**Background**

A maker of crop-spraying equipment wants to sell a complete spraying drone under its own name. It makes the tank, pump and nozzles and buys the battery; it needs the flying machine to fit them to: a folding, electrically driven, multi-rotor airframe with motors, cabling and flight electronics. Contractors carry the drone to the field in a pickup, unfold it on the headland, fly many short loads a day and hose it down at night.

**Goals**

- Carry 44 kg: 30 litres of liquid, 4 kg of spray gear and a 10 kg battery.
- Full thrust of at least 1.8 times the loaded weight.
- Empty mass of 20 kg, without tank, spray gear and battery.
- Folded, fit a space of 1,300 x 900 x 800 mm.
- One person unfolds and locks it without tools, with no more than 100 N of hand force.
- The empty machine stands on ground that falls 1 in 20, in whatever order it is unfolded.
- No power lead can be connected with the wrong polarity.

**Constraints**

- 200 machines a year.
- Battery: 14 cells, 51.8 V (58.8 V charged), with two leads that end in 250 A anti-spark plugs.
- A clear bay for tank and battery, at least 265 mm wide and 480 mm long. The tank takes M5 screws.
- The spray gear needs battery voltage at up to 10 A, 5 V, and a CAN connection.
- Outdoor use in sun, dust, spray mist and fertiliser; rinsing with a hose.
- Works cost: aim for 3,500 euros.
- The maker is a small machine shop that also makes plastic parts. It has no composite lay-up and moulds only thin-walled pieces. Any tool has to pay for itself on 200 machines a year.

---

**What the payload asks of the rotors**

I allow 23 kg for the airframe, so take-off is 67 kg, or 657 N. Four rotors then hover at 164 N each. I size each for 330 N at 3,200 rpm, 1,320 N together and twice the weight.

Six smaller rotors could survive the loss of one. But the arms fold along the frame, and each layer of folded arm with its blades takes 186 mm of height. Four arms make two layers and a 710 mm package; a third layer would make about 900 mm, over the 800 mm allowed. I stay with four. Losing one of them brings the machine down, and that hazard stays open: a parachute, or flying only over ground clear of people, has to be agreed with the buyer.

The blades are bought 43 inch folding ones, in balanced pairs: the shop cannot mould their thick solid roots. Each rotor sweeps 1,092 mm. With the motors 2,300 mm apart on the diagonal, neighbouring discs clear each other by 338 mm.

**Folding two long arms past each other**

Each arm measures 796 mm from hinge to rotor. Folding straight down is out: the higher hinges are only 476 mm above the ground. So the arms fold along the sides, the rear pair forward and the front pair back, and on each side one must lie above the other.

The rear hinges are at 476 mm and the front ones at 370 mm. With upright pins the tubes would lie 106 mm apart. The lower arm's blades lie 92 mm above its axis, and the upper tube's underside would be at 81 mm, so they would collide. I therefore roll each hinge 9.5 degrees about its open arm. The rear arm rises as it folds, the front one drops, and the tubes end 186 mm apart. The pod is turned back by the same angle on its tube, so the rotor shaft is upright in flight.

**Arms, forks and pins**

Full thrust bends the hinge with 330 N x 0.796 m = 263 N m. The arm is a bought carbon tube, 50 mm outside and 47 mm inside. Across its two key-screw holes, 711 mm from the rotor, it sees 235 N m / 2,400 mm³ = 98 MPa. The same tube in aluminium would weigh about 0.5 kg instead of 0.28 kg, nearly 0.9 kg more on four arms.

The socket on the tube turns in a milled 6061 fork on two composite bushes. The fork's cheeks take the bending as a couple: 263 N m / 69 mm = 3.8 kN each. Over the 9 mm between cheek and bush this puts 3.8 kN x 9 mm / 88 mm³, about 390 MPa, into the hollow 10 mm pin. That is more than soft stainless takes, so the pins are hardened 420.

**A lock that closes by hand**

The price of the rolled hinge is that thrust tries to fold the rear arms: 330 N x 0.796 m x sin 9.5° = 43 N m, plus 15 N m of motor torque, 58 N m in all. The front arms are pushed onto their stops.

A threaded sleeve over the joint would hold, but takes many turns and its thread fills with dried spray. I use a knee: a 108 mm lever and an adjustable rod that pass dead centre just after the socket's tail meets the fork, and stop 3.5 degrees beyond it. The lever is bowed, in 7075, and acts as the spring. With the rod set long it is stretched 1.3 mm; at an estimated 1.2 kN/mm that is 1.56 kN, and 51 mm from the pin it gives 80 N m against the 58. I estimate 85 N on the palm pad to shut it. A sprung catch hooks over the ear's pin so that the lever cannot shake open.

**The bay and its frame**

Two 50 x 2 mm box beams in 6061 stand 298 mm apart, with cross members 548 mm apart. If one beam took a whole arm's 263 N m, it would see 263 N m / 4,800 mm³ = 55 MPa across its screw holes. Beams and cross members meet in milled corner blocks, bonded and screwed on spigots. The blocks are hollow, because the arms' leads pass through them. M5 rivet nuts in the beams take the tank, and two nylon guides take the battery. The guides are only 16 mm deep, which leaves 298 - 2 x 16 = 266 mm between them; at 24 mm they would leave 250 mm, 15 mm less than the bay needs.

The skids are bent 25 x 2 mm aluminium tube. With only the front or only the rear arms out, the centre of gravity moves well off the middle, so the feet run as far fore and aft as the bends allow. I size them for 4 degrees, more than the 2.9 of 1 in 20.

**The drive pods**

The motor is a bought stator and magnet ring in a turned carrier and bell, driving the rotor directly. Hover needs an estimated 7.4 N m at 2,250 rpm, against 8 N m continuous; full throttle needs 15 N m, the motor's peak. Two sealed 6002 bearings carry the shaft. Thrust passes from a circlip through the inner rings to the upper bearing, which seats on a shoulder.

The pod base comes from its own extrusion, since deck, keel and tube seat are one constant section. The speed controller sits in a finned, gasketed housing behind the motor and goes down over two keyed plugs.

**Power that cannot be crossed**

The four motor feeds draw up to 115 A each, 460 A together and 470 A with the pump, against 500 A for the two battery sockets. Neither socket may carry more than 53 per cent of the 470 A, so their sharing has to be measured. Copper bus bars in a potted tray split the current. The plus bar's forked ends let every motor socket have minus on its bevelled side, so all four harnesses are wired alike and any keyed plug may go into any socket.

The pump's 10 A would leave a 10 A fuse no reserve, so it has a 15 A fuse, loaded to two thirds, and a 16 A socket. Another socket carries 5 V and CAN. The signal board is potted as well. The front arms' power leads run inside the beams, and at each fold the leads cross in a braided sleeve with slack.

**What 200 a year allows**

Moulds for covers over 400 mm wide would not pay back, so both are vacuum formed in ASA. The arm rests, guides and trays are nylon powder prints: several shapes and no tools. Moulds are kept for the small lamp lens and simple rubber pieces.

**Assembly and service**

The frame is bonded and screwed first, then takes skids, guides, rests and forks. Each arm is built on the bench with its pod and blades, pinned into its fork and given its latch. The equipment plates follow and their leads are plugged in, then the covers. A controller comes off with six screws. The tube clamps are set to 1.2 N m with a torque driver; the usual torque for an M5 screw would crush the carbon.

**Check against the brief**

The model below has neither the lock switches nor the motor fuses named at the end, and is not to be released without them.

- Payload 44 kg: the frame is sized for it; to be proved in flight.
- Thrust 1.8 times weight: 2.0 by calculation; to be tested.
- Empty mass 20 kg: missed. Frame 9.1, arms 8.8, rotors 2.4, blades 1.4 and latches 1.2 make about 23 kg. I see no cheap way to shed 3 kg, so I ask the buyer: will 23 kg do?
- Folded size: met, about 1,150 x 765 x 710 mm over the blade holders, against 1,300 x 900 x 800 mm.
- Hand force 100 N, no tools: no tools needed; 85 N is an estimate, to be tested.
- Standing on 1 in 20: estimated to hold to 4.2 degrees in the worst order; to be tested.
- Polarity: met for the motor leads, by keyed plugs and identical harnesses; at the battery it rests on the bought sockets' own shape, to be tested.
- Bay: met in length, in width only as drawn. It is 266 mm wide between the two battery guides and about 297 mm elsewhere, and the 265 mm asked for are clear over some 500 mm of unbroken length, against 480 mm. The spare 1 mm of width has yet to be set against the tolerances of frame and guides; thinner guides would add to it. The shallow guides' grip on the battery is to be tested.
- Battery and spray connections: met for the spray gear, with the pump's 10 A behind a 15 A fuse, and 5 V and CAN at their own socket; open for the battery until its sockets' sharing is known.
- Sun and hosing: ASA covers, potted boards and sealed plugs; to be tested. The covers are open below and the hinges unsealed, so these need rinsing. Dust, mist and fertiliser reach the motors, which are open for cooling; the protection of their windings and magnets has to be worked out.
- Cost: not costed. Before release the parts must be priced against 3,500 euros, and each die, mould and forming tool against 200 machines a year. Formed covers, printed nylon, and bought blades and tubes serve it.

Some weak spots remain. No sensor reports an unlocked arm. One could fold in flight, so each ear needs a switch that lets the motors start only when its catch is hooked. This need is missed: the switch's place beside the moving catch, and its lead's way to the flight controller, have to be worked out. The motor feeds have no fuse, because a blown one would drop the aircraft. Yet a short stops its motor anyway and can start a fire: each feed needs a fuse that only a short blows. This need is missed too: the fuse's rating, between the 115 A it must carry for seconds and what the battery gives into a short, and its room near the bus bars have to be worked out. Hover leaves only 8 per cent of continuous motor torque in hand, on an estimate. The windings' heat in a loaded hover on a hot day must be measured, and a larger motor chosen if it is too great.

design.py (build123d, millimetres) builds the pieces and their assembly, and ends with product, the parts list, where each made piece names the folder of its shop programs. Its other words: bodies: what moves as one, the first standing still; joins: how the copies of a body hold; joints: a tree, each at 0 in the pose drawn; stops: copies that meet at the end of a range; loops: pins that close a linkage; springs: their two ends; cables: drawn only; order: each copy with the way it comes from, and how far; show: about six seconds of the product at work; bends: pressed aside as the other moves; carries: the load of its use; yearly: how many are made in a year; spec: the ratings, loads, sizes and flows of such a product; drives: what moves each axis; tools: tool points with their payload; balances: it walks, flies, swims or balances. Part 1 of 3:

FILE: design.py
"""Folding four-rotor crop sprayer frame, 30 litre class, folded for transport."""
import functools
from collections import namedtuple
from math import acos, atan2, copysign, cos, degrees, hypot, radians, sin, sqrt, tan

from build123d import *


X, Y, Z = Vector(1, 0, 0), Vector(0, 1, 0), Vector(0, 0, 1)
CUT, KEEP = Mode.SUBTRACT, Mode.INTERSECT
REAR, FRONT = 1, -1
CORNERS = {"rear right": (1, REAR), "rear left": (-1, REAR), "front right": (1, FRONT), "front left": (-1, FRONT)}
PITCH = {3: 0.5, 4: 0.7, 5: 0.8, 6: 1.0, 8: 1.25}  # ISO 261 coarse threads
CORE = {3: 2.5, 4: 3.3, 5: 4.2, 6: 5.0, 8: 6.8}
Hole = namedtuple("Hole", "at along d depth kind", defaults=("plain",))  # plain, reamed, tapped or blind (tapped to depth)


def polar(r, angle, about=(0, 0)):
    return about[0] + r * cos(radians(angle)), about[1] + r * sin(radians(angle))


def swung(x, y, angle, about=(0, 0)):
    return polar(y, angle + 90, polar(x, angle, about))


def oblong(x0, y0, x1, y1, r=0):
    return [(x0, y0, r), (x1, y0, r), (x1, y1, r), (x0, y1, r)]


def both_sides(half):
    return [*half, *[(-p[0], *p[1:]) for p in reversed(half) if p[0]]]


# Frame
HINGE_X, HINGE_Y, HINGE_Z = 235, 280, {REAR: 476, FRONT: 370}
SPREAD, CANT, FOLD = 32, 9.5, 121.5  # open arm from +x; roll of the hinge about it; fold angle
BOX, BOX_WALL, BOX_R = 50, 2, 2.5
BEAM_X, BEAM_Z, BEAM_SLOPE, BEAM_END = 174, 430, 11.5, 238
BEAM_HALF = BEAM_END / cos(radians(BEAM_SLOPE))
CROSS_HALF, CROSS_Y = 120, 299
SPIGOT, SPIGOT_LONG, SPIGOT_BORE, SPIGOT_DEEP, SPIGOT_SCREW_IN, SPIGOT_SCREW_OFF = 45.7, 26, 32, (20, 12), 16, 16.5  # leaves a bond line of 0.15
SPIGOT_SLOT = oblong(-11.5, -20, 11.5, 20, 6.6)  # two of them, crossed, leave a post for each screw
NUT_HOLE, NUT_HEAD, NUT_NECK, NUT_LONG = 6, 1, 3.2, 7.7  # M4 blind rivet nuts
TANK_HOLES, TRAY_HOLE_Y, GUIDE_Y, TANK_NUT_HOLE = (-182, 55, 81), 100, 192, 7  # M5 rivet nuts with reduced heads
BEAM_SCREW, CROSS_SCREW = (5, 5.5, 11), (6, 6.4, 9.5)  # thread, hole in the wall, tapped depth
RECESS_SCREW_X = 26
PLATE_SCREWS = both_sides([(30, 0), (80, -13), (80, 13)])  # from the cross member's middle
BLOCK_TOP, BLOCK_BOTTOM, BLOCK_FLOOR, BLOCK_WALL, BLOCK_WINDOW_X, DRAIN, DRAIN_D = 37, -33, 8, 10, -99.5, (-68, -25), 8
HARNESS_WAY, HARNESS_D, GROMMET_LONG, GROMMET_SQUEEZE, GROMMET_LIP = 26, 18, 8, 0.4, 1.5  # the round plugs pass the bare hole

# Skids
SKID_D, SKID_WALL, SKID_BEND = 25, 2, 56  # the bend is the tightest for this tube
SLEEVE_D, SLEEVE_BORE, SLEEVE_LONG, SLEEVE_IN = 38, SKID_D - 0.7, 155, 69  # the sleeves run up to the bends, so that it stands with either pair of arms out
SKID_FOOT = {REAR: (269, 376), FRONT: (242, -363)}  # for a slope of 4 degrees
LEG_TILT, LEG_HEADING = 16.5, 43
LEG_STEP, LEG_WIDE, LEG_BOSS, LEG_SHOULDER, LEG_MOUTH, LEG_SEAT, LEG_BOLT = 16, 32, 35, 12, 38, 8, 25
LEG_PAD, LEG_SCREW_SEAT = (-58, -38, -16), -1  # inner edge, screws, outer edge
LEG_SCREWS = [(LEG_PAD[1], y) for y in (-9, 9)]

# Folding joint: x along the open arm, y away from the bay, z along the pin
ARM_OFFSET, ARM_LONG, TUBE_D, TUBE_WALL, TUBE_START, TUBE_PAST, CLAMP_BORE = 16, 796, 50, 1.5, 20, 30, 50.1
FORK_ROOT, FORK_BACK, FORK_HALF, FORK_GAP, FORK_RIBS, FORK_STOP, FORK_STOP_Y = -50, -40, 39, 30.1, 6.9, -14, 39
FORK_SCREWS, FORK_WAY_Y, FORK_RELIEF = [(y, z) for y in (5, 32) for z in (-21, 21)], 19, oblong(20, -16, 48, 16, 10)
LEVER_PIVOT, EAR_PIN = (43, 58), (81, 64)  # their line passes 51 from the hinge pin
FORK_PLAN = [(FORK_ROOT, -22), (61, -22, 6), (66, 6, 60), (58, 40, 30), (51, 70, 9), (35, 67, 8), (23, 50, 12), (FORK_ROOT, 50)]
FORK_POCKETS = [[(10, -19), (58, -19), (61, -2), (12, -2)], [(12, 1), (61, 1), (59, 19), (9, 19)], [(10, 22), (58, 22), (52, 47), (16, 47)],
                [(-46, -19), (-8, -19), (-12, -2), (-46, -2)], [(-46, 1), (-14, 1), (4, 12), (6, 22), (-46, 22)], [(-46, 25), (7, 25), (13, 47), (-46, 47)]]
PIN_D, PIN_BORE, LINK_D, PIN_PLAY, END_PLAY = 10, 5.5, 6, 0.04, 0.2
BUSH_D, BUSH_LONG, BUSH_FLANGE, KNUCKLE_HALF = 12, 9, 18, 29
COLLAR_FROM, COLLAR_TO, COLLAR_BORE, COLLAR_D, COLLAR_GAP, COLLAR_LUG, KEY_X = 67, 99, 55, 64, 7, 11, 85
SOCKET_BORE, SOCKET_SLIT, SOCKET_FLARE = 46, 4, 3
SOCKET_SKIN = [(37, FORK_STOP), (38, FORK_STOP + 1), (38, 10), (28, 22), (28, COLLAR_FROM), (27.45, COLLAR_FROM), (27.45, COLLAR_TO - 0.6), (26.85, COLLAR_TO)]
COLLAR_SCREWS = [(75, -38), (91, -38)]
LATCH_HALF, THUMB, CLEVIS_HALF, LEVER_LONG, PAST_CENTRE, CATCH_PIVOT = 16, 30, 5.2, 108, 3.5, (-16, 26)
ROD_LONG = LEVER_LONG - hypot(EAR_PIN[0] - LEVER_PIVOT[0], EAR_PIN[1] - LEVER_PIVOT[1]) + 0.04  # the arm meets its stop just before dead centre
LOCKED_SPAN = LEVER_LONG * cos(radians(PAST_CENTRE)) - sqrt(ROD_LONG**2 - (LEVER_LONG * sin(radians(PAST_CENTRE))) ** 2)
LOCKED_EAR = polar(LOCKED_SPAN, PAST_CENTRE)  # the ear's pin, seen from the shut lever
ROD_HEAD, EAR_R = 26, 8
PAD_FROM, PAD_TO, PAD_Y, PAD_THICK, CLEVIS_FROM = 108, 130, 9, 4, 88
BOW_POCKET, BOW_WEB = [(-4, 35.2, 2.5), (42, 36.2, 20), (64, 30.5, 2.5), (65.5, 35.8, 2.5), (43, 41.5, 25), (-4, 40.5, 2.5)], 6  # under the catch the bow is an I beam
TAIL_WAY, TAIL_R, SPRING_SLOT, SPRING_WALL = 210, 8, 9, 8
CATCH_IN, CATCH_OUT, CATCH_GRIP, CATCH_LIFT, HOOK_PLAY = 16.3, 22, 29.5, 8.5, 0.25
SPRING_WIRE, SPRING_R, SPRING_PITCH, SPRING_FROM, SPRING_TURNS, SPRING_LEGS, SPRING_FREE = 1.6, 4.2, 1.9, 18, 5 + 160 / 360, (10.4, 8.8), -32  # 230 N mm shut: 4 N at the grip
PINS = {"hinge": (PIN_D, 2 * FORK_HALF + END_PLAY, 15, 2, 8, 1.0), "link": (LINK_D, 2 * LATCH_HALF + END_PLAY, 11, 4, 5, 0.7), "catch": (LINK_D, 2 * CATCH_OUT + END_PLAY, 11, 2, 5, 0.7)}  # shank, grip, head, its height, DIN 6799 groove and clip
REST_AT, REST_HALF, REST_BORE, REST_MOUTH, REST_FOOT, REST_SCREWS, REST_DROP = 160, 11, 58, 46, 7, (106, 150), {REAR: 0, FRONT: 14}
GUIDE_SCREWS, GUIDE_SEAT = [(11, -12), (11, 12)], 7
HOLDER_THICK, HOLDER_BORE, HOLDER_JAW, HOLDER_PARKED = 15, TUBE_D - 5, 19, 205
HOLDER_AT, HOLDER_TURN, BLADE_SKEW = (534, 404, 484, 420), (5, -10, 3, 6), (4, 5, 4.5, 3)
HOLDER_PLAN = [(-47, 134, 12), (109, 134, 12), (109, 66, 20), (58, -56, 12), (-44, -56, 8), (-52, -32, 6), (-30, -HOLDER_JAW, 8), (0, -HOLDER_JAW), (0, HOLDER_JAW), (-30, HOLDER_JAW, 8), (-41, 28, 5), (-47, 66, 20)]

# Drive pod: origin on the tube's axis under the shaft, x outward, z along the shaft
BASE_FROM, BASE_TO, BASE_R, DECK, DECK_THICK, DECK_HALF, KEEL_HALF, KEEL, KEEL_SPAN, BASE_SLIT = -204, 42, 27.5, 31, 4.5, 38, 10, -43, (-42, 22), 4
KEEL_FOOT, KEEL_FOOT_HALF, BASE_WINDOWS, BASE_WINDOW_Z, BASE_STOCK = 2.5, 17, ((-188, -158), (-142, -116), (-100, -54)), -5, 0.6
CHANNEL_FROM, CHANNEL_HALF, CHANNEL_FLOOR = -187, 15.2, 27  # plugs and phase leads lie in the deck
SPOKES, SPOKE, MOTOR_SCREW_R = 8, 8, 36
MOTOR_SCREWS = [polar(MOTOR_SCREW_R, side + s * 180 / SPOKES) for side in (90, -90) for s in (1, -1)]
ESC_SCREW_X = (-178, -130, -82)
ESC_SCREWS = [(x, y) for x in ESC_SCREW_X for y in (-33, 33)]
CLAMP_X, CLAMP_Z, POD_KEY_X, LENS_SCREW_X, SIDE_SCREW_Z = (-32, 12), -32, -150, 37, 9
LEAD_D, SUPPLY_X, PHASE_X, PHASE_Z, PHASE_Y, TERMINAL_X, LAMP_PLUG_Z = 6.5, -170, -86, 31.2, (-9, 0, 9), -50, -12  # 8 AWG silicone leads
SUPPLY_LEADS = [(0, 4), (0, -4), (-6, 0), (6, 0)]  # plus, minus, signal and lamp lead in the pod's plug
BEARING_BORE, BEARING_D, BEARING_WIDE, BEARING_Z = 15, 32, 9, (35.7, 54)  # 6002-2RS C3
BEARING_SEAT, BEARING_HOUSING, BEARING_SLIDE, WAVE_HIGH = BEARING_BORE + 0.01, BEARING_D - 0.02, BEARING_D + 0.03, 1.6  # m5; N7 above, G7 below
STATOR_D, STATOR_BORE, STATOR_Z, STATOR_HIGH, END_TURNS, SLOTS, POLES = 111, 44, 39, 18, 3.5, 36, 42
CARRIER_RIM, CARRIER_WELL, CARRIER_WINDOW = 35.5, oblong(42, 33.5, 55.5, 38), (26, 55)  # the well clears the end turns
CARRIER_SKIN = [(59, DECK), (59, CARRIER_RIM), (43, CARRIER_RIM), (41, 37), (25, 37), (25, STATOR_Z), (21.98, STATOR_Z), (21.98, 57), (19, 60), (19, 64.5)]
CAP_D, CAP_THICK, CAP_SCREWS = 48, 3, [polar(19.5, a) for a in (0, 120, 240)]
MOTOR_D, RING_Z, RING_TOP, RING_BORE, RING_PRESS, BELL_FOOT, BELL_TOP = 120, 36.5, 62, 116, 0.08, 57.5, 74
VENTS, VENT_SILL, VENT_TOP, VENT_D, VENT_AT = 18, 63, 68, 19.5, 63.1
BELL_BOSS, BELL_BOSS_Z, BELL_ROOF, BELL_BORE, VANE, VANE_FROM, SHAFT_SEAT, SHAFT_HEAD, SHAFT_BORE = 44, 65.5, 69.7, 112, 3, 44, 19, 23, 8
BELL_SKIN = [(RING_BORE / 2 - 0.3, BELL_FOOT), ((RING_BORE + RING_PRESS) / 2, BELL_FOOT + 0.4), ((RING_BORE + RING_PRESS) / 2, RING_TOP), (MOTOR_D / 2, RING_TOP), (MOTOR_D / 2, 69), (59, 70), (27, BELL_TOP)]
BLADE_PIVOT, HUB_TOP, HUB_PAD, ROOT_D, ROOT_THICK, WASHER, STRAP_THICK, STRAP_RECESS, BLADE_TOE, BLADE_SWING = 38, 84, 30, 34, 13, 1, 6, 2.5, 2.4, 210
JOURNAL_D, ROOT_BORE, DISC_FITTED = 12, 12.1, 1.15  # each blade's bush turns on a post of the hub, under a disc spring
STRAP_Z = HUB_TOP + ROOT_THICK + 2 * WASHER + DISC_FITTED
HUB_SCREWS, HUB_SEAT = [(x, y) for x in (-15.5, 15.5) for y in (-9, 9)], 78
# Blade stations: span, leading edge, trailing edge, thickness, pitch angle, camber, share of the cuff's oval in the section
BLADE = [(4, 14, -14, 12, 0, 0, 1), (22, 15.5, -15.5, 12.5, 4, 0.4, 0.85), (50, 22, -25, 11.5, 13, 1.8, 0.25), (85, 32, -41, 9.5, 18, 3.4), (125, 35, -48, 8.5, 17.5, 4.2), (180, 32, -45, 8, 15, 4),
         (250, 27, -37, 7.2, 12, 3.4), (330, 23, -29, 6, 10, 2.7), (410, 19, -23, 4.4, 9, 2.1), (470, 14, -19, 3, 8.5, 1.6), (508, 3, -16, 2, 8, 0.8)]
ESC_FROM, ESC_TO, ESC_HALF, ESC_WALL, ESC_FOOT, ESC_EAR, ESC_ROOF, ESC_TOP, ESC_EDGE, FIN_GAP, FIN_PITCH, FINS = -194, -66, 29, 2, 31.8, 36, 45, 55, 1.5, 3.4, 5.2, 9
ESC_MIDDLE, ESC_SEAT, ESC_PAD_HALF = (ESC_FROM + ESC_TO) / 2, 42, 26
ESC_BOARD_SCREWS = [(ESC_MIDDLE + x, y) for x in (-31, 31) for y in (-21, 21)]
LENS_SPIGOT, LENS_RIBS, BOARD = 10, 10, 1.6

# Covers: origin midway between the two hinges of that end
COVER_WALL, COVER_EDGE, WEB, COVER_DRAFT = 2, 5, 2.5, 2  # the sheet webs over inside corners
REAR_PLAN = [(106, -14, 10), (120, -25, 8), (135, -27, 8), (142, -49.3, 8), (203, -49.3, 8), (203.5, 100, 10), (196, 109.5, 10), (176, 116, 10), (99, 128, 10), (88, 119, 10)]
REAR_DECK, REAR_SADDLE = [(-70, 66), (20, 68.8), (140, 57)], [(-30, 88), (50, 78), (135, 53)]  # arcs along the deck and along the two ribs
REAR_SKIRT, REAR_TABS, RECESS_FLOOR, TURRET, TURRET_TOP, POST, POST_SEAT = -35, -59, 53, (173, 6), 102, (104, 108), 56
SKIRT_STEP = [(124, -45), (124, REAR_SKIRT - 1), (130, REAR_SKIRT + 4, 4), (215, REAR_SKIRT + 4), (215, -45)]
BACK_BEVEL, SHOULDER_BEVEL = (0, 113, 57), (150, 114.5, 56)  # a point on each facet of the back's top edge
FRONT_PLAN = [(0, -158, 300), (55, -156, 8), (66, -142, 8), (138, -123, 8), (146, -130, 8), (190, -126, 8), (225, -92)]
FRONT_ROOF = [(0, 111, 330), (80, 100, 8), (97, 81, 8), (187, 81, 8), (203, 70, 8)]
FRONT_RIM, FRONT_SLOPE, FRONT_SKIRT, CAMERA_POD, CAMERA_FACE = 7, 25, -64, (83, -41), 160
NAME_PAD, NAME_PAD_HIGH, CAMERA_RIBS = oblong(-29, -17, 29, 60, 4), 1, (-6, 0, 6)
SHEET, BRACKET_WIDE, BRACKET_R, BRACKET_X = 1.9, 16, 2, CROSS_HALF - SPIGOT_SCREW_IN
PLATE_Z = -BOX / 2 - NUT_HEAD - SHEET
TRAY_Y, TRAY_FLOOR, TRAY_WALL, TRAY_LEG_D, POTTED = 80, 2, 1.5, 10, 3  # the resin stands this high over each board
TRAY_PLAN = {REAR: oblong(-57, -33, 57, 33, 4), FRONT: oblong(-45, -26, 45, 26, 4)}
TRAY_LEG, BOARD_RISE, TRAY_LEGS = {REAR: 15, FRONT: 10}, {REAR: 5.9, FRONT: 3}, [(x, y) for x in (-38, 38) for y in (-20, 20)]
CROSS_IN, INLETS, INLET_PITCH, INLET_POST = CROSS_Y - HINGE_Y, [(-22, -11), (22, -11)], 22, 10  # two QS12 battery sockets
INLET_BODY, INLET_RECESS = oblong(-9, -23, 9, 23, 2), 0.5  # their posts stand proud of the recessed floor, so the terminal screws clamp only metal
LID_SCREWS = [swung(FORK_ROOT - BLOCK_WALL / 2, y, SPREAD) for y in (20, 57)]


# Features
def rounds(corners):
    """For each corner (x, y, radius): where its round begins, its middle and its end."""
    for before, here, after in zip([corners[-1], *corners], corners, [*corners[1:], corners[0]]):
        p, r = Vector(*here[:2]), here[2] if len(here) > 2 else 0
        a, b = (Vector(*before[:2]) - p).normalized(), (Vector(*after[:2]) - p).normalized()
        half = radians(a.get_angle(b)) / 2
        yield (p + a * (r / tan(half)), p + (a + b).normalized() * (r / sin(half) - r), p + b * (r / tan(half))) if r else (p,)


def outline(corners):
    ends, edges = list(rounds(corners)), []
    for here, after in zip(ends, [*ends[1:], ends[0]]):
        if len(here) > 1:
            edges.append(Edge.make_three_point_arc(*here))
        if (after[0] - here[-1]).length > 1e-6:
            edges.append(Edge.make_line(here[-1], after[0]))
    return Face(Wire(edges))


def inset(corners, by, radii=True):
    """An anticlockwise outline moved inward."""
    moved = []
    for before, here, after in zip([corners[-1], *corners], corners, [*corners[1:], corners[0]]):
        p, r = Vector(*here[:2]), here[2] if len(here) > 2 else 0
        a, b = (p - Vector(*before[:2])).normalized(), (Vector(*after[:2]) - p).normalized()
        q = p + Z.cross(a + b) * (by / (1 + a.dot(b)))
        moved.append((q.X, q.Y, r and r - radii * (by if a.cross(b).Z > 0 else -by)))
    return moved


def prism(corners, start, end, plane=Plane.XY, mode=Mode.ADD):
    return extrude(plane.offset(start) * outline(corners), end - start, dir=plane.z_dir, mode=mode)


def taper(first, start, second, end, plane=Plane.XY, mode=Mode.ADD):
    return loft([plane.offset(start) * outline(first), plane.offset(end) * outline(second)], ruled=True, mode=mode)


def turned(profile, plane=Plane.XY, mode=Mode.ADD):
    """Revolves (radius, height) corners about the plane's normal."""
    return revolve(plane * (Plane.XZ * outline(profile)), Axis(plane.origin, plane.z_dir), mode=mode)


def barrel(d, start, end, at=((0, 0),), plane=Plane.XY, mode=Mode.ADD):
    add([plane * Pos(*p, start) * Solid.make_cylinder(d / 2, end - start) for p in at], mode=mode)


def drill(holes):
    for h in holes:
        mouth = Plane(h.at, z_dir=h.along)
        barrel(h.d, 0, h.depth, plane=mouth, mode=CUT)
        if h.kind == "blind":
            r, deep = CORE[h.d] / 2, h.depth + 3 * PITCH[h.d]
            turned([(0, 0), (r, 0), (r, deep), (0, deep + 0.6 * r)], mouth, CUT)


def point(place, *p):
    return (place * Pos(*p)).position


def way(place, *d):
    return (point(place, *d) - place.position).normalized()


def carried(place, holes):
    return [h._replace(at=point(place, *h.at), along=way(place, *h.along)) for h in holes]


def ring(d, bore, start, end):
    with BuildPart() as p:
        turned(oblong(bore / 2, start, d / 2, end))
    return p.part


def other_hand(piece, about=Plane.YZ):
    with BuildPart() as p:
        add(piece)
        mirror(about=about, mode=Mode.REPLACE)
    return p.part


# Skeleton
def end_frame(end):
    return Pos(0, end * HINGE_Y, HINGE_Z[end])


def facing(end):
    """That end's frame, with +y away from the bay."""
    return end_frame(end) * Rot(0, 0, 90 - 90 * end)


def beam_frame(side):
    return Pos(side * BEAM_X, 0, BEAM_Z) * Rot(BEAM_SLOPE, 0, 0)


def hinge_frame(side, end):
    canted = Rot(0, 0, SPREAD) * Rot(-end * CANT, 0, 0)
    u, v = (Vector(side * d.X, end * d.Y, d.Z) for d in (way(canted, 1, 0, 0), way(canted, 0, 1, 0)))
    return Plane((side * HINGE_X, end * HINGE_Y, HINGE_Z[end]), u, u.cross(v)).location


def arm_frame(side, end):
    return hinge_frame(side, end) * Rot(0, 0, -FOLD) * Pos(0, ARM_OFFSET, 0)


def pod_frame(side, end):
    return arm_frame(side, end) * Pos(ARM_LONG, 0, 0) * Rot(side * CANT + 90 - 90 * side * end, 0, 0)


def rest_frame(side, end):
    arm = arm_frame(side, end)
    return Plane(point(arm, REST_AT, 0, 0), X, way(arm, 1, 0, 0).cross(X)).location


def leg_frame(side, end):
    z = HINGE_Z[end] + BLOCK_BOTTOM - LEG_STEP
    dx, dy = polar((z - SLEEVE_D / 2) * tan(radians(LEG_TILT)), end * LEG_HEADING)
    return Plane((side * (SKID_FOOT[end][0] - dx), SKID_FOOT[end][1] - dy, z), (side * dx, dy, 0), Z).location


DOWN_LEG = Rot(0, 180 - LEG_TILT, 0)


def latch_pose():
    """With the arm folded: the lever's heading, its knee pin, and the rod's heading from there."""
    ear = swung(*EAR_PIN, -FOLD)
    dx, dy = ear[0] - LEVER_PIVOT[0], ear[1] - LEVER_PIVOT[1]
    heading = degrees(atan2(dy, dx) + acos((LEVER_LONG**2 + dx * dx + dy * dy - ROD_LONG**2) / (2 * LEVER_LONG * hypot(dx, dy))))
    knee = polar(LEVER_LONG, heading, LEVER_PIVOT)
    return heading, knee, degrees(atan2(ear[1] - knee[1], ear[0] - knee[0]))


# Frame
def wall_hole(x, y, face, d):
    return Hole((x, y, face * BOX / 2), (0, 0, -face), d, BOX_WALL)


def end_holes(half, screw):
    return [wall_hole(x * SPIGOT_SCREW_OFF, y * (half - SPIGOT_SCREW_IN), face, screw[1]) for y in (1, -1) for face in (1, -1) for x in (1, -1)]


def beam_nuts(side):
    return [*[wall_hole(0, end * y, end, NUT_HOLE) for end in (REAR, FRONT) for y in REST_SCREWS],
            *[wall_hole(side * (x - BOX / 2), GUIDE_Y + y, 1, NUT_HOLE) for x, y in GUIDE_SCREWS]]


def tank_nuts(side):
    return [*[wall_hole(0, y, 1, TANK_NUT_HOLE) for y in TANK_HOLES], *[Hole((-side * BOX / 2, TRAY_HOLE_Y, z), (side, 0, 0), TANK_NUT_HOLE, BOX_WALL) for z in (-8, 8)]]


def beam_holes(side):
    return [*end_holes(BEAM_HALF, BEAM_SCREW), *beam_nuts(side), *tank_nuts(side)]


def cross_nuts(end):
    return [*[wall_hole(y, -x, -1, NUT_HOLE) for x, y in PLATE_SCREWS], *[wall_hole(0, s * RECESS_SCREW_X, 1, NUT_HOLE) for s in (1, -1) if end == REAR]]


CROSS_HOLES = [*end_holes(CROSS_HALF, CROSS_SCREW), *cross_nuts(REAR)]


def box_section(half):
    section = oblong(-BOX / 2, -BOX / 2, BOX / 2, BOX / 2, BOX_R)
    prism(section, -half, half, Plane.XZ)
    prism(inset(section, BOX_WALL), -half, half, Plane.XZ, CUT)


def make_right_beam():
    with BuildPart() as p:
        box_section(BEAM_HALF)
        drill(beam_holes(1))
    return p.part


def make_left_beam():
    return other_hand(make_right_beam())


def make_cross_member():
    with BuildPart() as p:
        box_section(CROSS_HALF)
        drill(CROSS_HOLES)
    return p.part


def block_spigots(end):
    """The roots of a corner block's spigots for the beam and the cross member, seen from its hinge."""
    rise = BEAM_Z + end * BEAM_END * tan(radians(BEAM_SLOPE)) - HINGE_Z[end]
    return (Plane((BEAM_X - HINGE_X, BEAM_END - HINGE_Y, rise), X, (0, *polar(-1, end * BEAM_SLOPE))),
            Plane((CROSS_HALF - HINGE_X, CROSS_Y - HINGE_Y, 0), Y, -X))


def block_seat(end):
    return Plane(Rot(0, 0, SPREAD) * Rot(-end * CANT, 0, 0) * Plane.YZ.offset(FORK_ROOT).location)


def block_holes(end):
    leg = (facing(end) * Pos(HINGE_X, 0, 0)).inverse() * leg_frame(end, end)
    spigots = [[Hole((x * SPIGOT_SCREW_OFF, y * SPIGOT / 2, SPIGOT_SCREW_IN), (0, -y, 0), d, deep, "blind") for x in (1, -1) for y in (1, -1)] for d, _, deep in (BEAM_SCREW, CROSS_SCREW)]
    return [*[h for root, holes in zip(block_spigots(end), spigots) for h in carried(root.location, holes)],
            *carried(block_seat(end).location, [Hole((y, z, 0), -Z, 6, BLOCK_WALL + 4, "blind") for y, z in FORK_SCREWS]),
            *carried(leg, [Hole((x, y, LEG_STEP), Z, 6, BLOCK_FLOOR, "tapped") for x, y in LEG_SCREWS]),
            *[Hole((x, y, BLOCK_TOP), -Z, 4, 8, "blind") for x, y in LID_SCREWS], Hole((*DRAIN, BLOCK_BOTTOM), Z, DRAIN_D, BLOCK_FLOOR)]


@functools.cache
def corner_block(end):
    beam, cross = block_spigots(end)
    (bx, by, _), (cx, cy, _), half = beam.origin, cross.origin, BOX / 2
    with BuildPart() as p:
        prism([(bx - half + 1.6, by - 4.5), (bx + half - 1, by - 4.5), swung(FORK_ROOT, -17.5, SPREAD), swung(FORK_ROOT, 66, SPREAD), (cx + 32, cy + half), (cx, cy + half), (cx, cy - half)], BLOCK_BOTTOM, BLOCK_TOP)
        prism(oblong(-BOX, -BOX, BOX, BOX), 0, BOX, beam, CUT)  # the seat for the beam's end
        for root in (beam, cross):
            section = oblong(-SPIGOT / 2, -SPIGOT / 2, SPIGOT / 2, SPIGOT / 2, 2)
            prism(section, -1, SPIGOT_LONG - 0.4, root)
            taper(section, SPIGOT_LONG - 0.4, inset(section, 0.4), SPIGOT_LONG, root)
        wall = FORK_ROOT - BLOCK_WALL
        prism([(bx - half - 5.5, by + 10, 10), (*swung(wall, -1, SPREAD), 10), (*swung(wall, 112, SPREAD), 10), (cx + 3, cy - half + 2, 10)], BLOCK_BOTTOM + BLOCK_FLOOR, BLOCK_TOP, mode=CUT)
        for root, deep in zip((beam, cross), SPIGOT_DEEP):
            barrel(SPIGOT_BORE, -deep, SPIGOT_LONG, plane=root, mode=CUT)
            prism(SPIGOT_SLOT, -deep, SPIGOT_LONG, root, CUT)
            prism(SPIGOT_SLOT, 0, SPIGOT_LONG, Plane(root.origin, root.y_dir, root.z_dir), CUT)
        barrel(HARNESS_WAY, -BLOCK_WALL - 6, 0, [(FORK_WAY_Y, 0)], block_seat(end), CUT)
        barrel(HARNESS_WAY, -cy - half, -cy + 6, [(BLOCK_WINDOW_X, 0)], Plane.XZ, CUT)  # the leads come in from the boards
        drill(block_holes(end))
    return p.part


def make_rear_right_block():
    return corner_block(REAR)


def make_rear_left_block():
    return other_hand(corner_block(REAR))


def make_front_left_block():
    return corner_block(FRONT)


def make_front_right_block():
    return other_hand(corner_block(FRONT))


LEG_SOCKET_HOLES = [*[Hole((x, y, LEG_STEP), -Z, 6.6, LEG_STEP - LEG_SCREW_SEAT) for x, y in LEG_SCREWS], *carried(DOWN_LEG, [Hole((0, LEG_WIDE / 2, LEG_BOLT), -Y, 5.2, LEG_WIDE)])]


def make_leg_socket():
    def shoulder(x):
        return x, (x * sin(radians(LEG_TILT)) - LEG_SHOULDER) / cos(radians(LEG_TILT))

    toe, screws_x, heel = LEG_PAD
    with BuildPart() as p:
        prism([(toe, LEG_STEP), (toe, LEG_STEP - 4, 2), (screws_x - 6, LEG_SCREW_SEAT, 2), (screws_x + 9, LEG_SCREW_SEAT, 5), shoulder(-18), shoulder(22), (22, 0, 2), (heel, 0, 5), (heel, LEG_STEP)],
              -LEG_WIDE / 2, LEG_WIDE / 2, Plane.XZ)
        barrel(LEG_BOSS, LEG_SHOULDER, LEG_MOUTH, plane=Plane(DOWN_LEG))
        Box(200, LEG_WIDE, 200, mode=KEEP)  # flats for the cross bolt
        barrel(SKID_D + 0.2, LEG_SEAT, LEG_MOUTH, plane=Plane(DOWN_LEG), mode=CUT)
        drill(LEG_SOCKET_HOLES)
    return p.part


def skid_corners(side):
    top = {end: point(leg_frame(side, end) * DOWN_LEG, 0, 0, LEG_SEAT) for end in (REAR, FRONT)}
    foot = {end: Vector(side * x, y, SLEEVE_D / 2) for end, (x, y) in SKID_FOOT.items()}
    return [p - X * (side * HINGE_X) for p in (top[REAR], foot[REAR], foot[FRONT], top[FRONT])]


def skid_holes(side):
    return [h for end in (REAR, FRONT) for h in carried(Pos(-side * HINGE_X, 0, 0) * leg_frame(side, end) * DOWN_LEG, [Hole((0, SKID_D / 2, LEG_BOLT), -Y, 5.2, SKID_D)])]


def make_right_skid():
    corners = skid_corners(1)
    with BuildPart() as p:
        with BuildLine() as path:
            FilletPolyline(*corners, radius=SKID_BEND)
        with BuildSketch(Plane(corners[0], z_dir=corners[1] - corners[0])):
            Circle(SKID_D / 2)
            Circle(SKID_D / 2 - SKID_WALL, mode=CUT)
        sweep(path=path.wire())
        drill(skid_holes(1))
    return p.part


def make_left_skid():
    return other_hand(make_right_skid())


def make_skid_sleeve():
    return ring(SLEEVE_D, SLEEVE_BORE, 0, SLEEVE_LONG)


LINER_LIPS = [(0, -REST_MOUTH / 2), (13, -REST_MOUTH / 2), (22, -REST_MOUTH / 2 - 5), (22, REST_MOUTH / 2 + 5), (13, REST_MOUTH / 2), (0, REST_MOUTH / 2)]
REST_JAWS = [(x, y + (4 if y > 0 else -4)) for x, y in LINER_LIPS]


@functools.cache
def arm_rest(end):
    """The rear ones stand on the beam; the front ones hang under it, on a longer foot."""
    top = Plane(rest_frame(1, end).inverse() * beam_frame(1) * Rot(90 - 90 * end, 0, 0) * Pos(0, 0, BOX / 2))
    screws, drop = [(0, y) for y in REST_SCREWS], REST_DROP[end]
    with BuildPart() as p:
        prism([(-88, -30 - drop), (-88, -6 - drop, 3), (-72, -3 - drop, 8), (-34, 37, 30), (22, 37, 3), (22, -37, 3), (-26, -38, 20), (-48, -54 - drop, 3), (-60, -54 - drop)], -REST_HALF, REST_HALF, Plane.XZ)
        prism(oblong(-11, REST_SCREWS[0] - 8, 11, REST_SCREWS[1] + 8, 6), 0, REST_FOOT, top)
        prism(oblong(-BOX, 0, BOX / 2 + 0.3, BEAM_END), -2 * BOX, 0, top, CUT)  # it sits on the beam's outer edge
        barrel(REST_BORE, -REST_HALF, REST_HALF, plane=Plane.XZ, mode=CUT)
        prism(REST_JAWS, -REST_HALF, REST_HALF, Plane.XZ, CUT)
        for pocket in ([(drop / 2 - 63, 0, 1.5), (-33, 0, 1.5), (-31, 12, 5), (-22, 28, 1.5), (-40, 24, 8)], [(-48, -3, 1.5), (-33, -3, 1.5), (-29, -18, 1.5), (-48, -18, 1.5)], [(-48, -21, 1.5), (-27, -21, 1.5), (-17, -33, 1.5), (-29, -35, 5), (-48, -48, 1.5)]):
            prism(pocket, 2, REST_HALF, Plane.XZ, CUT)
            prism(pocket, -REST_HALF, -2, Plane.XZ, CUT)
        barrel(4.5, 0, REST_FOOT, screws, top, CUT)
        barrel(9.8, 0, NUT_HEAD + 0.3, screws, top, CUT)
    return p.part


def make_rear_right_rest():
    return arm_rest(REAR)


def make_rear_left_rest():
    return other_hand(arm_rest(REAR))


def make_front_right_rest():
    return arm_rest(FRONT)


def make_front_left_rest():
    return other_hand(arm_rest(FRONT))


def make_rest_liner():
    with BuildPart() as p:
        barrel(REST_BORE, -REST_HALF, REST_HALF)
        prism(REST_JAWS, -REST_HALF, REST_HALF)
        barrel(TUBE_D, -REST_HALF, REST_HALF, mode=CUT)
        prism(LINER_LIPS, -REST_HALF, REST_HALF, mode=CUT)
        prism(oblong(LINER_LIPS[2][0], -40, 40, 40), -REST_HALF, REST_HALF, mode=CUT)
    return p.part


def make_guide_block():
    with BuildPart() as p:
        prism([(20, 0), (20, 13, 2), (-6, 13, 2), (-12, 4), (-12, 0)], -22, 22, Plane.XZ)
        prism([(-0.2, 4), (-14, 4, 1), (-16, -8, 3), (-16, -50, 3), (-10, -64, 3), (-0.2, -64)], -20, 20, Plane.XZ)  # leaves 266 between the two
        prism(oblong(-30, -14, -5, 14, 2), -70, 0, mode=CUT)  # the battery's rail runs here
        taper(oblong(-30, -14, -5, 14, 2), 0, oblong(-30, -17, -2, 17, 2), 13, mode=CUT)
        barrel(4.5, 0, 13, GUIDE_SCREWS, mode=CUT)
        barrel(8.4, GUIDE_SEAT, 13, GUIDE_SCREWS, mode=CUT)
        barrel(9.8, 0, NUT_HEAD + 0.3, GUIDE_SCREWS, mode=CUT)
    return p.part


# Folding joint
FORK_PIN_HOLES = [Hole((*at, FORK_HALF), -Z, PIN_D, 2 * FORK_HALF, "reamed") for at in ((0, 0), LEVER_PIVOT)]
FORK_SCREW_HOLES = [Hole((FORK_ROOT, y, z), X, 6.6, FORK_BACK - FORK_ROOT) for y, z in FORK_SCREWS]


def make_hinge_fork():
    with BuildPart() as p:
        prism(FORK_PLAN, -FORK_HALF, FORK_HALF)
        prism(oblong(FORK_STOP, -40, 80, 80), -FORK_GAP, FORK_GAP, mode=CUT)
        prism(oblong(-40, -FORK_GAP, FORK_STOP_Y, FORK_GAP, 10), FORK_BACK, FORK_STOP, Plane.YZ, CUT)  # leaves the open stop
        prism(FORK_RELIEF, FORK_BACK, FORK_STOP, Plane.YZ, CUT)  # the stop bears above and below the leads, and cannot pinch them
        for pocket in FORK_POCKETS:
            for floor in (FORK_HALF - FORK_RIBS, -FORK_HALF):
                prism([(x, y, 3.3) for x, y in pocket], floor, floor + FORK_RIBS, mode=CUT)
        barrel(HARNESS_WAY, FORK_ROOT, FORK_BACK, [(FORK_WAY_Y, 0)], Plane.YZ, CUT)
        drill(FORK_PIN_HOLES + FORK_SCREW_HOLES)
    return p.part


SOCKET_HOLES = [Hole((0, -ARM_OFFSET, KNUCKLE_HALF), -Z, BUSH_D, 2 * KNUCKLE_HALF, "reamed"), *[Hole((KEY_X, 0, s * COLLAR_BORE / 2), Z * -s, 4.2, 4) for s in (1, -1)]]
BUSH_SINK = BUSH_D + 2
SOCKET_INSIDE = [(CLAMP_BORE / 2 + 0.6, COLLAR_TO), (CLAMP_BORE / 2, COLLAR_TO - 0.6), (CLAMP_BORE / 2, TUBE_START), (SOCKET_BORE / 2, TUBE_START), (SOCKET_BORE / 2, FORK_STOP, SOCKET_FLARE)]


def make_arm_socket():
    with BuildPart() as p:
        turned(SOCKET_SKIN + SOCKET_INSIDE, Plane.YZ)
        Box(300, 2 * KNUCKLE_HALF, 2 * KNUCKLE_HALF, mode=KEEP)
        prism(oblong(COLLAR_FROM - 20, -SOCKET_SLIT / 2, COLLAR_TO + 5, SOCKET_SLIT / 2, SOCKET_SLIT / 2), 20, 40, Plane.XZ, CUT)
        drill(SOCKET_HOLES)
        for s in (1, -1):
            turned([(0, 0), (BUSH_SINK / 2, 0), (0, BUSH_SINK / 2)], Plane((0, -ARM_OFFSET, s * KNUCKLE_HALF), z_dir=Z * -s), CUT)
    return p.part


EAR = (EAR_PIN[0], EAR_PIN[1] - ARM_OFFSET)
EAR_POCKETS = [[(70, 33), (81, 33), (80, 42), (72.5, 42)], [(83.5, 33), (96, 33), (90, 42), (82.5, 42)]]
COLLAR_FLAT = COLLAR_D / 2 - 0.5
COLLAR_HOLES = [Hole((*EAR, LATCH_HALF), -Z, LINK_D, 2 * LATCH_HALF, "reamed"), *[Hole((KEY_X, 0, s * COLLAR_FLAT), Z * -s, 4, 4.5, "tapped") for s in (1, -1)],
                *[Hole((*at, COLLAR_LUG), -Z, 5.5, COLLAR_LUG - COLLAR_GAP / 2) for at in COLLAR_SCREWS], *[Hole((*at, -COLLAR_LUG), Z, 5, COLLAR_LUG - COLLAR_GAP / 2, "tapped") for at in COLLAR_SCREWS]]


def make_ear_collar():
    with BuildPart() as p:
        with BuildSketch(Plane.YZ.offset(COLLAR_FROM)) as section:
            Circle(COLLAR_D / 2)
            Rectangle(EAR[1] + EAR_R + 1, 2 * LATCH_HALF, align=(Align.MIN, Align.CENTER))
            Rectangle(44, 2 * COLLAR_LUG, align=(Align.MAX, Align.CENTER))
            fillet([v for v in section.vertices() if 5 < abs(v.Y) and abs(v.X) < COLLAR_D / 2], 3.5)
            Rectangle(200, 2 * COLLAR_FLAT, mode=KEEP)
            Circle(COLLAR_BORE / 2, mode=CUT)
            Rectangle(50, COLLAR_GAP, align=(Align.MAX, Align.CENTER), mode=CUT)
        extrude(amount=COLLAR_TO - COLLAR_FROM)
        prism(oblong(36, -CLEVIS_HALF, 70, CLEVIS_HALF, 3.5), COLLAR_FROM, COLLAR_TO, Plane.YZ, CUT)
        tip = EAR[1] + EAR_R
        prism([(COLLAR_FROM, -50), (COLLAR_TO, -50), (COLLAR_TO, 35), (EAR[0] + 6, tip, 7), (EAR[0] - 8, tip, 7), (COLLAR_FROM, 35)], -40, 40, mode=KEEP)
        for pocket in EAR_POCKETS:
            for floor in (LATCH_HALF - 3, -LATCH_HALF):
                prism([(x, y, 1.8) for x, y in pocket], floor, floor + 3, mode=CUT)
        drill(COLLAR_HOLES)
    return p.part


LEVER_HOLES = [Hole((*at, LATCH_HALF), -Z, d, 2 * LATCH_HALF, "reamed") for at, d in (((0, 0), PIN_D), ((LEVER_LONG, 0), LINK_D), (CATCH_PIVOT, LINK_D))]


def make_latch_lever():
    x, y = LOCKED_EAR[0], LOCKED_EAR[1] + EAR_R + 0.2  # the finger that meets the ear past dead centre
    with BuildPart() as p:
        prism([(*swung(TAIL_R, 36, TAIL_WAY, CATCH_PIVOT), 8), (13, -9, 8), (-4, 33, 8), (x - 2, 34, 5), (x - 2, y, 1), (x + 2, y, 1), (x + 2, 35, 5), (86, 20, 30), (102, -11, 7), (117, -3.5, 7),
               (113, PAD_Y, 5), (PAD_TO, PAD_Y, 1), (PAD_TO, PAD_Y + PAD_THICK, 1), (104, PAD_Y + PAD_THICK, 8),
               (91, 27, 40), (50, 44, 80), (0, 43, 25), (*swung(TAIL_R - 4, -9, TAIL_WAY, CATCH_PIVOT), 3), swung(TAIL_R, -6, TAIL_WAY, CATCH_PIVOT)], -LATCH_HALF, LATCH_HALF)
        prism(oblong(PAD_FROM, PAD_Y, PAD_TO, PAD_Y + PAD_THICK, 1), -THUMB, THUMB)  # palm pad, square to its travel
        prism(BOW_POCKET, BOW_WEB / 2, LATCH_HALF, mode=CUT)
        prism(BOW_POCKET, -LATCH_HALF, -BOW_WEB / 2, mode=CUT)
        prism(oblong(CLEVIS_FROM, -CLEVIS_HALF, PAD_TO + 10, CLEVIS_HALF, 5), -60, 20, Plane.XZ, CUT)
        prism(oblong(-40, -SPRING_SLOT, CATCH_PIVOT[0] + SPRING_WALL, SPRING_SLOT, 5), -60, -10, Plane.XZ, CUT)
        drill(LEVER_HOLES)
    return p.part


CATCH_HOLES = [Hole((0, 0, CATCH_OUT), -Z, LINK_D, 2 * CATCH_OUT, "reamed")]
CATCH_BACK_WAY = TAIL_WAY - 5
CATCH_BACK = swung(TAIL_R, -6, 5)[0] + 0.02  # the bridge rocks on the lever's tail, which stops it both ways


def make_safety_catch():
    dx, dy = LOCKED_EAR[0] - CATCH_PIVOT[0], LOCKED_EAR[1] - CATCH_PIVOT[1]
    hook, aim = hypot(dx, dy) + PINS["link"][2] / 2 + HOOK_PLAY, degrees(atan2(dy, dx))  # the hook goes round the head of the ear's pin
    with BuildPart() as p:
        prism([(*swung(CATCH_BACK + 3.5, -9, CATCH_BACK_WAY), 3), (*swung(CATCH_BACK + 3.5, 7.8, CATCH_BACK_WAY), 1), (*swung(2, 7.8, CATCH_BACK_WAY), 5), (*polar(50, aim + 7), 5), (*polar(hook, aim + 7), 2.5),
               polar(hook, aim - 3.5), (*polar(hook + 2, aim - 4), 1), (*polar(hook + 8, aim + 3), 4), (68, 13, 3), (22, 17, 30)], -CATCH_GRIP, CATCH_GRIP)
        for s in (1, -1):
            prism([(-20, s * CATCH_OUT), (30, s * CATCH_OUT, 8), (44, s * CATCH_GRIP), (44, s * 40), (-20, s * 40)], -40, 40, Plane.XZ, CUT)  # ramp up to the finger grip
        for low in (CATCH_OUT, -CATCH_GRIP):
            prism(oblong(0, -40, 90, -3), low, low + CATCH_GRIP - CATCH_OUT, mode=CUT)
        for pocket in ([(8, -5), (25, -8), (25, 1), (8, 0)], [(8, 2), (25, 3.5), (25, 13), (7, 7.5)]):
            for floor in (CATCH_OUT - 2, -CATCH_OUT):
                prism([(x, y, 1.8) for x, y in pocket], floor, floor + 2, mode=CUT)
        prism([swung(x, y, CATCH_BACK_WAY) for x, y, _ in oblong(-100, -80, CATCH_BACK, 80)], -CATCH_IN, CATCH_IN, mode=CUT)
        drill(CATCH_HOLES)
    return p.part


def spring_path():
    high = SPRING_PITCH * SPRING_TURNS
    coil = Rot(0, 0, SPRING_FROM) * Edge.make_helix(SPRING_PITCH, high, SPRING_R, (0, 0, -high / 2))
    first, last = (Vector(*polar(long, SPRING_FROM + 90 + turn)) for long, turn in zip(SPRING_LEGS, (0, 360 * SPRING_TURNS)))
    return Edge.make_tangent_arc(coil @ 0, -(coil % 0), coil @ 0 - first), coil, Edge.make_tangent_arc(coil @ 1, coil % 1, coil @ 1 + last)


def make_catch_spring():
    path = spring_path()
    with BuildPart() as p:
        with BuildSketch(Plane(path[0] @ 1, z_dir=path[0] % 1)):
            Circle(SPRING_WIRE / 2)
        sweep(path=Wire(path))
    return p.part


def pin_skin(kind):
    d, grip, head, high, _, clip = PINS[kind]
    r, tip = (d - PIN_PLAY) / 2, -grip - clip - 2.2
    return [(r - 0.5, tip), (r, tip + 0.5), (r, 0), (head / 2, 0), (head / 2, high - 0.5), (head / 2 - 0.5, high)]


def pin_groove(kind):
    _, grip, _, _, groove, clip = PINS[kind]
    return groove, -grip - 0.15 - clip, -grip - 0.1


def pin(kind):
    skin, (groove, low, high), d = pin_skin(kind), pin_groove(kind), PINS[kind][0]
    with BuildPart() as p:
        turned([(0, skin[0][1]), *skin, (0.3 * d, skin[-1][1]), (0, skin[-1][1] - 0.3 * d)])
        turned(oblong(groove / 2, low, d, high), mode=CUT)
        if kind == "hinge":
            barrel(PIN_BORE, skin[0][1], skin[-1][1], mode=CUT)
    return p.part


def make_hinge_pin():
    return pin("hinge")


def make_link_pin():
    return pin("link")


def make_catch_pin():
    return pin("catch")


LEVER_SPACER = (14, 10.2, 0, FORK_GAP - LATCH_HALF - 0.2)
BEARING_SPACER = (19, BEARING_BORE + 0.1, BEARING_Z[0] + BEARING_WIDE, BEARING_Z[1])  # between the inner rings


def make_lever_spacer():
    return ring(*LEVER_SPACER)


def make_blade_holder():
    with BuildPart() as p:
        prism(HOLDER_PLAN, 0, HOLDER_THICK)
        prism(oblong(-31, 73, 93, 118, 4), 0, HOLDER_THICK, mode=CUT)
        barrel(HOLDER_BORE, 0, HOLDER_THICK, mode=CUT)
        barrel(16, 0, HOLDER_THICK, [(28, 0)], mode=CUT)  # lets the jaw spring open
    return p.part


# Drive pod
BASE_TOP_HOLES = [*[Hole((*at, DECK), -Z, 4.5, DECK_THICK) for at in MOTOR_SCREWS], *[Hole((*at, DECK), -Z, 3, DECK_THICK, "tapped") for at in ESC_SCREWS]]
BASE_SIDE_HOLES = [*[Hole((x, KEEL_HALF, CLAMP_Z), -Y, 5.5, KEEL_HALF - BASE_SLIT / 2) for x in CLAMP_X], *[Hole((x, -KEEL_HALF, CLAMP_Z), Y, 5, KEEL_HALF - BASE_SLIT / 2, "tapped") for x in CLAMP_X],
                   *[Hole((x, s * BASE_R, SIDE_SCREW_Z), Y * -s, d, 5.5, "tapped") for x, d in ((POD_KEY_X, 4), (LENS_SCREW_X, 3)) for s in (1, -1)]]


BASE_INSIDE = [(CLAMP_BORE / 2 + 0.6, BASE_FROM), (CLAMP_BORE / 2, BASE_FROM + 1), (CLAMP_BORE / 2, BASE_TO - 1), (CLAMP_BORE / 2 + 0.6, BASE_TO)]
DECK_EARS = [*[(x - 6, x + 6) for x in ESC_SCREW_X], (-20, 20)]


def base_section():
    """As extruded, with stock in the bore."""
    with BuildSketch() as s:
        Circle(BASE_R)
        add(outline(oblong(-BASE_R, BASE_WINDOW_Z, BASE_R, DECK)))
        add(outline(oblong(-DECK_HALF, DECK - DECK_THICK, DECK_HALF, DECK)))
        add(outline(oblong(-KEEL_HALF, KEEL, KEEL_HALF, 0)))
        add(outline(oblong(-KEEL_FOOT_HALF, KEEL, KEEL_FOOT_HALF, KEEL + KEEL_FOOT, 1)))
        Circle(CLAMP_BORE / 2 - BASE_STOCK, mode=CUT)
        for side in (1, -1):
            add(outline([(side * 25.7, 11.5, 1), (side * 25.7, 29, 1), (side * 17, 29, 1), (side * 17, 21.6, 1)][::side]), mode=CUT)
    return s.sketch


def make_pod_base():
    section = Plane.YZ.offset(BASE_FROM) * base_section()
    ends = [BASE_FROM - 10, *sum(DECK_EARS, ()), BASE_TO + 10]
    with BuildPart() as p:
        extrude(section, BASE_TO - BASE_FROM, dir=X)
        turned([(0, BASE_FROM), *BASE_INSIDE, (0, BASE_TO)], Plane.YZ, CUT)
        for x0, x1 in zip(ends[::2], ends[1::2]):  # the deck is cut back between its ears
            edge = ESC_HALF if ESC_FROM < x0 < x1 < ESC_TO else BASE_R  # it backs the gasket under the whole wall of the housing
            for s in (1, -1):
                prism(oblong(x0, s * edge, x1, s * 60, 7), DECK - DECK_THICK, DECK, mode=CUT)
        prism(oblong(CHANNEL_FROM, -CHANNEL_HALF, BASE_TO + 10, CHANNEL_HALF, 7), CHANNEL_FLOOR, DECK, mode=CUT)
        for x0, x1 in ((BASE_FROM, KEEL_SPAN[0]), (KEEL_SPAN[1], BASE_TO)):
            prism(oblong(x0, -20, x1, 20), KEEL, -BASE_R - 0.3, mode=CUT)
        for x0, x1 in BASE_WINDOWS:  # three bands are left under the controller
            prism(oblong(x0, -DECK_HALF, x1, DECK_HALF), KEEL, BASE_WINDOW_Z, mode=CUT)
        prism(oblong(BASE_WINDOWS[-1][1], -BASE_SLIT / 2, BASE_TO, BASE_SLIT / 2), KEEL, -20, mode=CUT)
        barrel(HARNESS_WAY, 15, DECK, [(SUPPLY_X, 0)], mode=CUT)
        drill(BASE_TOP_HOLES + BASE_SIDE_HOLES)
    return p.part


CAP_TOP = BEARING_Z[0] - WAVE_HIGH

CARRIER_INSIDE = [(14, CARRIER_SKIN[-1][1]), (14, BEARING_Z[1] + BEARING_WIDE), (BEARING_HOUSING / 2, BEARING_Z[1] + BEARING_WIDE), (BEARING_HOUSING / 2, BEARING_Z[1] - 1), (BEARING_SLIDE / 2, BEARING_Z[1] - 2),
                  (BEARING_SLIDE / 2, CAP_TOP + 0.5), (BEARING_D / 2 + 0.5, CAP_TOP), (CAP_D / 2 + 0.2, CAP_TOP), (CAP_D / 2 + 0.2, DECK)]
CARRIER_HOLES = [*[Hole((*at, DECK), Z, 4, 6, "tapped") for at in MOTOR_SCREWS], *[Hole((*at, CAP_TOP), Z, 3, 6.5, "blind") for at in CAP_SCREWS]]
LEAD_ARCH, LEAD_ARCH_TOP = oblong(-70, -13, -45, 13), PHASE_Z + LEAD_D / 2 + 0.05


def sector(inner, outer, count, rib, r):
    """The gap between two of so many ribs, lying along x."""
    with BuildSketch() as s:
        Circle(outer)
        Circle(inner, mode=CUT)
        apex = (rib / 2 / sin(radians(180 / count)), 0)
        add(outline([apex, polar(2 * outer, -180 / count, apex), polar(2 * outer, 180 / count, apex)]), mode=KEEP)
        fillet(s.vertices(), r)
    return s.sketch


def make_stator_carrier():
    window = sector(*CARRIER_WINDOW, SPOKES, SPOKE, 5)
    with BuildPart() as p:
        turned(CARRIER_SKIN + CARRIER_INSIDE)
        turned(CARRIER_WELL, mode=CUT)
        with BuildSketch(Plane.XY.offset(DECK)):  # cooling air comes in between the spokes, on both sides of the deck
            with PolarLocations(0, SPOKES):
                add(window)
        extrude(amount=STATOR_Z - DECK, mode=CUT)
        prism(LEAD_ARCH, DECK, LEAD_ARCH_TOP, mode=CUT)  # the rim keeps the phase leads off the magnet ring
        drill(CARRIER_HOLES)
    return p.part


CAP_Z, CAP_SINK = DECK + 0.3, 6.9
CAP_SKIN = [(CAP_D / 2, CAP_Z), (CAP_D / 2, CAP_TOP - 0.4), (CAP_D / 2 - 0.4, CAP_TOP)]
CAP_HOLLOW = (22, DECK + 1.5)
CAP_HOLES = [Hole((*at, CAP_Z), Z, 3.4, CAP_THICK) for at in CAP_SCREWS]


def make_bottom_cap():
    with BuildPart() as p:
        turned([(0, CAP_Z), *CAP_SKIN, (0, CAP_TOP)])
        barrel(*CAP_HOLLOW, CAP_TOP, mode=CUT)
        drill(CAP_HOLES)
        for h in CAP_HOLES:
            turned([(0, 0), (CAP_SINK / 2, 0), (0, CAP_SINK / 2)], Plane(h.at), CUT)
    return p.part


def make_bearing_spacer():
    return ring(*BEARING_SPACER)


SHAFT_SKIN = [(7, 33), (BEARING_SEAT / 2, 33.5), (BEARING_SEAT / 2, BEARING_Z[1] + BEARING_WIDE), (9.1, BEARING_Z[1] + BEARING_WIDE), (SHAFT_SEAT / 2 + 0.025, 64),
              (SHAFT_SEAT / 2 + 0.025, BELL_TOP), (SHAFT_HEAD / 2 - 0.03, BELL_TOP), (SHAFT_HEAD / 2 - 0.03, BELL_TOP + 2), (11, BELL_TOP + 2.5)]
SHAFT_GROOVE = (14.3, BEARING_Z[0] - 1.1, BEARING_Z[0])  # DIN 471


def make_motor_shaft():
    with BuildPart() as p:
        turned([(SHAFT_BORE / 2, SHAFT_SKIN[0][1]), *SHAFT_SKIN, (SHAFT_BORE / 2, SHAFT_SKIN[-1][1])])
        turned(oblong(SHAFT_GROOVE[0] / 2, SHAFT_GROOVE[1], BEARING_BORE, SHAFT_GROOVE[2]), mode=CUT)
    return p.part


BELL_HOLES = [Hole((*at, BELL_BOSS_Z), Z, 4, BELL_TOP - BELL_BOSS_Z, "tapped") for at in HUB_SCREWS]
BELL_INSIDE = [(SHAFT_SEAT / 2, BELL_TOP), (SHAFT_SEAT / 2, BELL_BOSS_Z), (VANE_FROM, BELL_BOSS_Z), (VANE_FROM, VENT_SILL), (BELL_BORE / 2, VENT_SILL), (BELL_BORE / 2, BELL_FOOT)]


def make_rotor_bell():
    passage = sector(VANE_FROM - 7, BELL_BORE / 2 - 0.1, VENTS, VANE, 5)
    with BuildPart() as p:
        turned(BELL_SKIN + BELL_INSIDE)
        turned(oblong(BELL_BOSS / 2, BELL_FOOT, VANE_FROM, BELL_ROOF), mode=CUT)
        with BuildSketch(Plane.XY.offset(VENT_SILL)):  # air is flung out between the vanes, over an unbroken rim
            with PolarLocations(0, VENTS):
                add(passage)
            with PolarLocations(VENT_AT, VENTS):
                Circle(VENT_D / 2)
        extrude(amount=VENT_TOP - VENT_SILL, mode=CUT)
        drill(BELL_HOLES)
    return p.part


HUB_HOLES = [*[Hole((0, s * BLADE_PIVOT, STRAP_Z), -Z, 6, 10, "blind") for s in (1, -1)], *[Hole((*at, HUB_SEAT), -Z, 4.5, HUB_SEAT - BELL_TOP) for at in HUB_SCREWS]]
STRAP_PLAN = oblong(-13, -BLADE_PIVOT - 15, 13, BLADE_PIVOT + 15, 10)
STRAP_HOLES = [Hole((0, s * BLADE_PIVOT, STRAP_THICK - STRAP_RECESS), -Z, 6.2, STRAP_THICK - STRAP_RECESS) for s in (1, -1)]


def make_propeller_hub():
    with BuildPart() as p:
        barrel(48, BELL_TOP, HUB_SEAT)
        prism(oblong(-11, -BLADE_PIVOT, 11, BLADE_PIVOT), BELL_TOP, HUB_TOP)
        barrel(HUB_PAD, BELL_TOP, HUB_TOP, [(0, BLADE_PIVOT), (0, -BLADE_PIVOT)])
        fillet([e for e in p.edges().filter_by(Axis.Z) if abs(abs(e.center().X) - 11) < 0.01], 3.3)
        for s in (1, -1):
            turned([(0, HUB_TOP), (JOURNAL_D / 2, HUB_TOP), (JOURNAL_D / 2, STRAP_Z - 0.3), (JOURNAL_D / 2 - 0.3, STRAP_Z), (0, STRAP_Z)], Plane((0, s * BLADE_PIVOT, 0)))
        prism(oblong(-9, -19, 9, 19, 4), HUB_TOP, STRAP_Z)  # the pillar that the blades stop on
        prism(oblong(-6, -16, 6, 16, 3.3), HUB_SEAT + 2, STRAP_Z, mode=CUT)
        barrel(SHAFT_HEAD, BELL_TOP, BELL_TOP + 3, mode=CUT)  # pilot
        drill(HUB_HOLES)
    return p.part


def make_propeller_plate():
    with BuildPart() as p:
        prism(STRAP_PLAN, 0, STRAP_THICK)
        prism(inset(STRAP_PLAN, 3), STRAP_THICK - STRAP_RECESS, STRAP_THICK, mode=CUT)
        drill(STRAP_HOLES)
    return p.part


# Share of the chord, half thickness of the wing, and of the cuff. The thick nose and thin tail keep the mass forward: damp and warm, the blade flutters only above 3900 rpm.
AEROFOIL = [(0.025, 0.25, 0.25), (0.1, 0.44, 0.42), (0.27, 0.5, 0.49), (0.52, 0.28, 0.5), (0.76, 0.1, 0.48), (0.92, 0.05, 0.39), (0.98, 0.04, 0.22)]
EDGE_LAND = 0.8


def blade_section(x, lead, trail, thick, angle, camber, cuff=0):
    def at(f, half=0):
        y = lead + (trail - lead) * f
        return Vector(x, y, y * tan(radians(angle)) + camber * 4 * f * (1 - f) + half)

    halves = [(f, max((wing + cuff * (oval - wing)) * thick, EDGE_LAND / 2)) for f, wing, oval in AEROFOIL]
    return Wire([Edge.make_spline([at(0), *[at(f, s * h) for f, h in halves], at(1)], parameters=list(range(len(AEROFOIL) + 2))) for s in (1, -1)])


# The eye is solid: the blade pulls 4.1 kN at full throttle, 16 MPa beside the bush.
ROOT_SKIN = [(0, -ROOT_THICK / 2), (ROOT_D / 2 - 0.3, -ROOT_THICK / 2), (ROOT_D / 2, 0), (ROOT_D / 2 - 0.3, ROOT_THICK / 2), (0, ROOT_THICK / 2)]


@functools.cache
def make_ccw_blade():  # its moulded-in steel bush is drawn as one with it
    with BuildPart() as p:
        loft([Face(blade_section(*station)) for station in BLADE])
        turned(ROOT_SKIN, Plane.XY.rotated((0, 0, 150)))
        barrel(ROOT_BORE, -ROOT_THICK, ROOT_THICK, mode=CUT)
    return p.part


def make_cw_blade():
    return other_hand(make_ccw_blade(), Plane.XZ)


ESC_STUD = 6  # six feet seat on the deck and leave the gasket squeezed by a fifth
ESC_HOLES = [*[Hole((*at, DECK), Z, 3.4, ESC_EAR - DECK) for at in ESC_SCREWS], *[Hole((*at, ESC_SEAT), Z, 3, 8, "blind") for at in ESC_BOARD_SCREWS]]
ESC_PLAN = oblong(ESC_FROM, -ESC_HALF, ESC_TO, ESC_HALF, 8)
ESC_ROOM = (ESC_TO - ESC_MIDDLE - ESC_WALL, ESC_HALF - ESC_WALL)
ESC_CHAMBER = both_sides([(16, ESC_PAD_HALF + 2, 5), (16, 35, 1.5), (ESC_ROOM[1], 35, 5), (ESC_ROOM[1], ESC_ROOM[0], 6)])  # for the capacitors: across, and along from the middle
FIN_GAPS = [ESC_MIDDLE + (k - FINS / 2) * FIN_PITCH for k in range(FINS + 1)]
PHASE_SEAL = 5
